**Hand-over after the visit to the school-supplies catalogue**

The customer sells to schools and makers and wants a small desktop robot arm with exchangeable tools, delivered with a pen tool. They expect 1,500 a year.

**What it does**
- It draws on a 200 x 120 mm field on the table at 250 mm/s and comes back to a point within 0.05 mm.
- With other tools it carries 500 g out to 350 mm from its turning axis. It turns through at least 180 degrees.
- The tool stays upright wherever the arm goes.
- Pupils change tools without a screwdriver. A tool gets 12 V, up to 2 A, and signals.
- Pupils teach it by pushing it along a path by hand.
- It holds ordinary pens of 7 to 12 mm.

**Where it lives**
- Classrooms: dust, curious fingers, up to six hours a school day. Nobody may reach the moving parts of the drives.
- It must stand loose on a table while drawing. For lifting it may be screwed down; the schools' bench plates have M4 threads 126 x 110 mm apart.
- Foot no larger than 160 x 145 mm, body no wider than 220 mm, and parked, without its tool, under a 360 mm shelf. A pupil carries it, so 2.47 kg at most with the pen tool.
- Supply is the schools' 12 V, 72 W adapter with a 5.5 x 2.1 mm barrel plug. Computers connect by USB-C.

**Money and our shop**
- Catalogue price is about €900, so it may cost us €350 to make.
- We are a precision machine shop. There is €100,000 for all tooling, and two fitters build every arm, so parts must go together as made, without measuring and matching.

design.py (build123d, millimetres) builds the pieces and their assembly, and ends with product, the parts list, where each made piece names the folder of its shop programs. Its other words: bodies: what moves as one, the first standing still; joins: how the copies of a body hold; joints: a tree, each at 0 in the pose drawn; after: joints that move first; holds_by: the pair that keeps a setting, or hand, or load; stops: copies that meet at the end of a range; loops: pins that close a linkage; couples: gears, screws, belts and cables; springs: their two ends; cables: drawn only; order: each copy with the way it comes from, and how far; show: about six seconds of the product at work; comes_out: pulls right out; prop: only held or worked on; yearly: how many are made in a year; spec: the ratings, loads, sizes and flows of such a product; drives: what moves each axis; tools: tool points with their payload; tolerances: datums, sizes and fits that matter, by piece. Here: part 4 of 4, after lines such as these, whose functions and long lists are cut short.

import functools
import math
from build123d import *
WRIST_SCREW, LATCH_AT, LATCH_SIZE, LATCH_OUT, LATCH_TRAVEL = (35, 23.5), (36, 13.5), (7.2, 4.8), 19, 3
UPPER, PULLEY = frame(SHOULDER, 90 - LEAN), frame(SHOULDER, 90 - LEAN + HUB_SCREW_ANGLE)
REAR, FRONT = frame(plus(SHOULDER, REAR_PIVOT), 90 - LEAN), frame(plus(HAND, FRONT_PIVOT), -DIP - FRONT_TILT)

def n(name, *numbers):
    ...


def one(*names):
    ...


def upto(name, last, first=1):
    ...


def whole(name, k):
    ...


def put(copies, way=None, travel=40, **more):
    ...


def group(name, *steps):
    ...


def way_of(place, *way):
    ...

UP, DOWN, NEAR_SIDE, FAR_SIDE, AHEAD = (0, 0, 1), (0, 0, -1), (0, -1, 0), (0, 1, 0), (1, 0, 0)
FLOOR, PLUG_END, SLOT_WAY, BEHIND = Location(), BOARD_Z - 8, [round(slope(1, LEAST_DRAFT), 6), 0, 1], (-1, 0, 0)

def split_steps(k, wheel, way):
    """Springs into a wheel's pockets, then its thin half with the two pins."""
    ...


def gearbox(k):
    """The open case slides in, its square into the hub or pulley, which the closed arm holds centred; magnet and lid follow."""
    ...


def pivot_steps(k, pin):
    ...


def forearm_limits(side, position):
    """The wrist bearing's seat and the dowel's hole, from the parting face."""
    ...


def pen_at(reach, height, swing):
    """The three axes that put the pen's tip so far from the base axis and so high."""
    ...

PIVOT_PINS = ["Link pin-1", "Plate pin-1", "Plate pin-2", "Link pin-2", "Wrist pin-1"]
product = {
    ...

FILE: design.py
    "order": [
        group("bearings", put("Bearing housing-1"), put(whole("Spindle", 2), DOWN), put("Inner spacer-1", DOWN), put("Outer spacer-1", DOWN), put(whole("Spindle", 1), DOWN, 15)),
        group("spindle", put("Spindle-1"), put("Wheel key-1", AHEAD, 20), put("Short dowel-1", UP, 10)),
        group("wheel", put("Base wheel-1"), put("Stop pin-1", UP, 15), *split_steps(0, "Base split wheel-1", DOWN)),
        group("base drive", put("Motor plate-1"), put(one("Base stator", "Base rotor"), DOWN, 30), put(upto("Base motor screw", 4), UP, 30)),
        group("board", put("Main board-1"), put("Loom post-1", DOWN, 10), put("Loom nut-1", UP, 10)),
        put("Frame deck-1"), put(n("Short dowel", 4, 5) + upto("Board dowel", 2), DOWN, 10), put("@bearings", UP, 10), put(upto("Housing screw", 4), UP), put("@spindle", UP, 75), put("@wheel", DOWN, 45), put("Locknut-1", DOWN, 35), put("Ring magnet-1", DOWN, 10),
        put("@base drive", DOWN), put(upto("Drive washer", 2), DOWN, 45), put(upto("Drive screw", 2), DOWN, 60), put(upto("Frame post", 4) + upto("Board post", 5), DOWN, 10), put("@board", DOWN, 45), put(upto("Board screw", 5), DOWN),
        group("shell", put("Base shell-1"), put("Power switch-1", UP, 25), put("Switch nut-1", DOWN, 70)), put("@shell", UP, 100), put(upto("Shell screw", 4), UP), put("Top panel-1", UP),
        group("saddle", put("Saddle-1"), put("Short dowel-2", NEAR_SIDE, 20), put("Short dowel-3", FAR_SIDE, 20), put("Collar-1", DOWN, 10), put(upto("Collar screw", 3), DOWN, 30)),
        put("@saddle", UP, 30), put(upto("Saddle screw", 4), UP, 20), put("Yoke cover-1", NEAR_SIDE, 60), put("Far yoke cover-1", FAR_SIDE, 60), put(upto("Cover screw", 2), UP, 70),
        group("drive pulley", put("Drive pulley-1"), put(whole("Pulley", 1), NEAR_SIDE, 10)),
        group("elbow pulley", put("Elbow pulley-1"), put("Elbow shaft-1", NEAR_SIDE), put(whole("Elbow", 1), NEAR_SIDE, 15), put(whole("Elbow", 2), FAR_SIDE, 15)),
        group("roller axle", put("Roller axle-1"), put(whole("Elbow", 3), NEAR_SIDE, 15)),
        group("roller", put("Belt roller-1"), put("@roller axle", NEAR_SIDE, 25), put(whole("Elbow", 4), FAR_SIDE, 15)),
        group("near upper arm", put("Upper arm-1"), put(whole("Hub", 2), FAR_SIDE, 20)),
        group("far forearm", put("Far forearm-1"), put("Forearm dowel-1", NEAR_SIDE, 10)),
        group("rear link", put("Rear link-1"), *pivot_steps(1, PIVOT_PINS[0]), *pivot_steps(2, PIVOT_PINS[1]), put(upto("Cable pad", 2), way_of(REAR, 0, 1, 0), 15), put("Cable strip-1", way_of(REAR, 0, 1, 0), 15)),
        group("front link", put("Front link-1"), *pivot_steps(3, PIVOT_PINS[2]), *pivot_steps(4, PIVOT_PINS[3]), put("Front cover-1", way_of(FRONT, 0, 1, 0), 30), put(upto("Tapping screw", 2), way_of(FRONT, 0, -1, 0), 30)),
        group("socket", put("Contact board-1"), put("Spring contacts-1", UP, 10)),
        group("socket housing", put("Socket housing-1"), put("@socket", UP), put(n("Tapping screw", 3, 4), UP, 45)),
        group("arm", put("Far upper arm-1"), put(whole("Hub", 1), FAR_SIDE, 10), put(whole("Hub", 3), NEAR_SIDE, 20), put(n("Dowel", 5, 6), NEAR_SIDE, 10), put("@drive pulley", NEAR_SIDE, 25), put("@elbow pulley", NEAR_SIDE, 25),
              put("@roller", NEAR_SIDE, 25), put("Belt-1", in_place="wound"), put("@near upper arm", NEAR_SIDE, 25), put(upto("Link screw", 2), FAR_SIDE, 30), put(upto("Tension screw", 2), way_of(UPPER, 0, -1, 0), 15),
              put("Arm cover-1", NEAR_SIDE, 10), put("Arm cover-2", FAR_SIDE, 10),
              put("Forearm-1", NEAR_SIDE), put("@far forearm", FAR_SIDE, 25), put(upto("Forearm screw", 3), FAR_SIDE, 30),
              *pivot_steps(5, PIVOT_PINS[4]), put("Far elbow plate-1", FAR_SIDE, 20), put("@rear link", NEAR_SIDE, 45), put("@front link", NEAR_SIDE, 45), put("Tube guide-1", NEAR_SIDE, 45), put("Elbow plate-1", NEAR_SIDE, 20),
              put("Far wrist bracket-1", FAR_SIDE, 25), put("Latch spring-1", NEAR_SIDE, 35), put("Latch-1", NEAR_SIDE, 30), put("Wrist bracket-1", NEAR_SIDE, 25), put("Link screw-3", NEAR_SIDE, 35),
              put(n("Pivot screw", 1, 3, 5, 7, 9), NEAR_SIDE, 20), put(n("Pivot screw", 2, 4, 6, 8, 10), FAR_SIDE, 20), put("Wrist pad-1", AHEAD, 30), put("@socket housing", DOWN, 50), put(upto("Socket screw", 2), DOWN, 15)),
        put("@arm", UP, 60), put("Tie sleeve-1", NEAR_SIDE, 50), put("Tie sleeve-2", FAR_SIDE, 50), *gearbox(1), *gearbox(2), put(one("Hub screw", "Pulley screw"), BEHIND, 60),
        put("Motor cap-1", NEAR_SIDE, 55), put(n("Cap screw", 1, 2), NEAR_SIDE, 60), put("Motor cap-2", FAR_SIDE, 55), put(n("Cap screw", 3, 4), FAR_SIDE, 60),
        put("Loom clip-1", DOWN, 20), put("Board screw-6", DOWN, 20),
        group("foot", put("Foot plate-1"), put(upto("Foot pad", 8), DOWN, 5), put("Rear skirt-1", UP, 10), put(upto("Skirt screw", 2), UP, 60)), put("@foot", DOWN, 60), put(upto("Foot screw", 4), DOWN, 20),
        *[group(f"guide {k}", put(n("Guide rod", k)), put(n("Spring collar", k), UP, 25)) for k in (1, 2)],
        group("slider", put("Slider-1"), put(upto("Pen spring", 2), UP), put("@guide 1", UP), put("@guide 2", UP), put(one("Slider bush", "Relieved bush"), UP, 25), put("Pen jaw-1", AHEAD, 10), put(upto("Jaw screw", 2), AHEAD, 25)),
        group("pen frame", put("Lower frame-1"), put("@slider", UP), put("Upper frame-1", UP, 25)),
        group("pen module", put("Far tool plug-1"), put("@pen frame", NEAR_SIDE, 35), put("Tool plug-1", NEAR_SIDE, 20), put(upto("Plug screw", 2), NEAR_SIDE, 30), put("Pen-1", AHEAD, 15), put("Clamp bar-1", AHEAD, 10), put(upto("Thumbscrew", 2), AHEAD, 20)),
        put("@pen module", SLOT_WAY, 45, aside={"Latch-1": [0, LATCH_TRAVEL, 0]}),
    ],
    "show": [{"move": pen_at(300, 170, 55), "seconds": 1.2}, {"move": pen_at(260, 15, -12), "seconds": 1.2}, {"move": pen_at(260, 0.2, -12), "seconds": 0.3},
             *[{"move": pen_at(reach, 0.2, swing), "seconds": 0.3, "steady": True} for reach, swing in ((260, 12), (285, 12), (310, 12), (335, 12), (335, -12), (310, -12), (285, -12), (260, -12))],
             {"move": pen_at(280, 90, -58), "seconds": 1}, {"move": {"base": 0, "shoulder": 0, "elbow": 0}, "seconds": 1}],
    # Each half of the forearm has its dowel hole and its wrist bearing's seat reamed in one set-up
    "tolerances": {"Forearm": forearm_limits(1, 0.025), "Far forearm": forearm_limits(-1, 0.015)},
    "spec": {"grams": 2470, "volts": 12, "watts": 72, "mates": [["Gear lid-1", "NEMA 17"], ["Motor plate-1", "NEMA 17"]]},
}
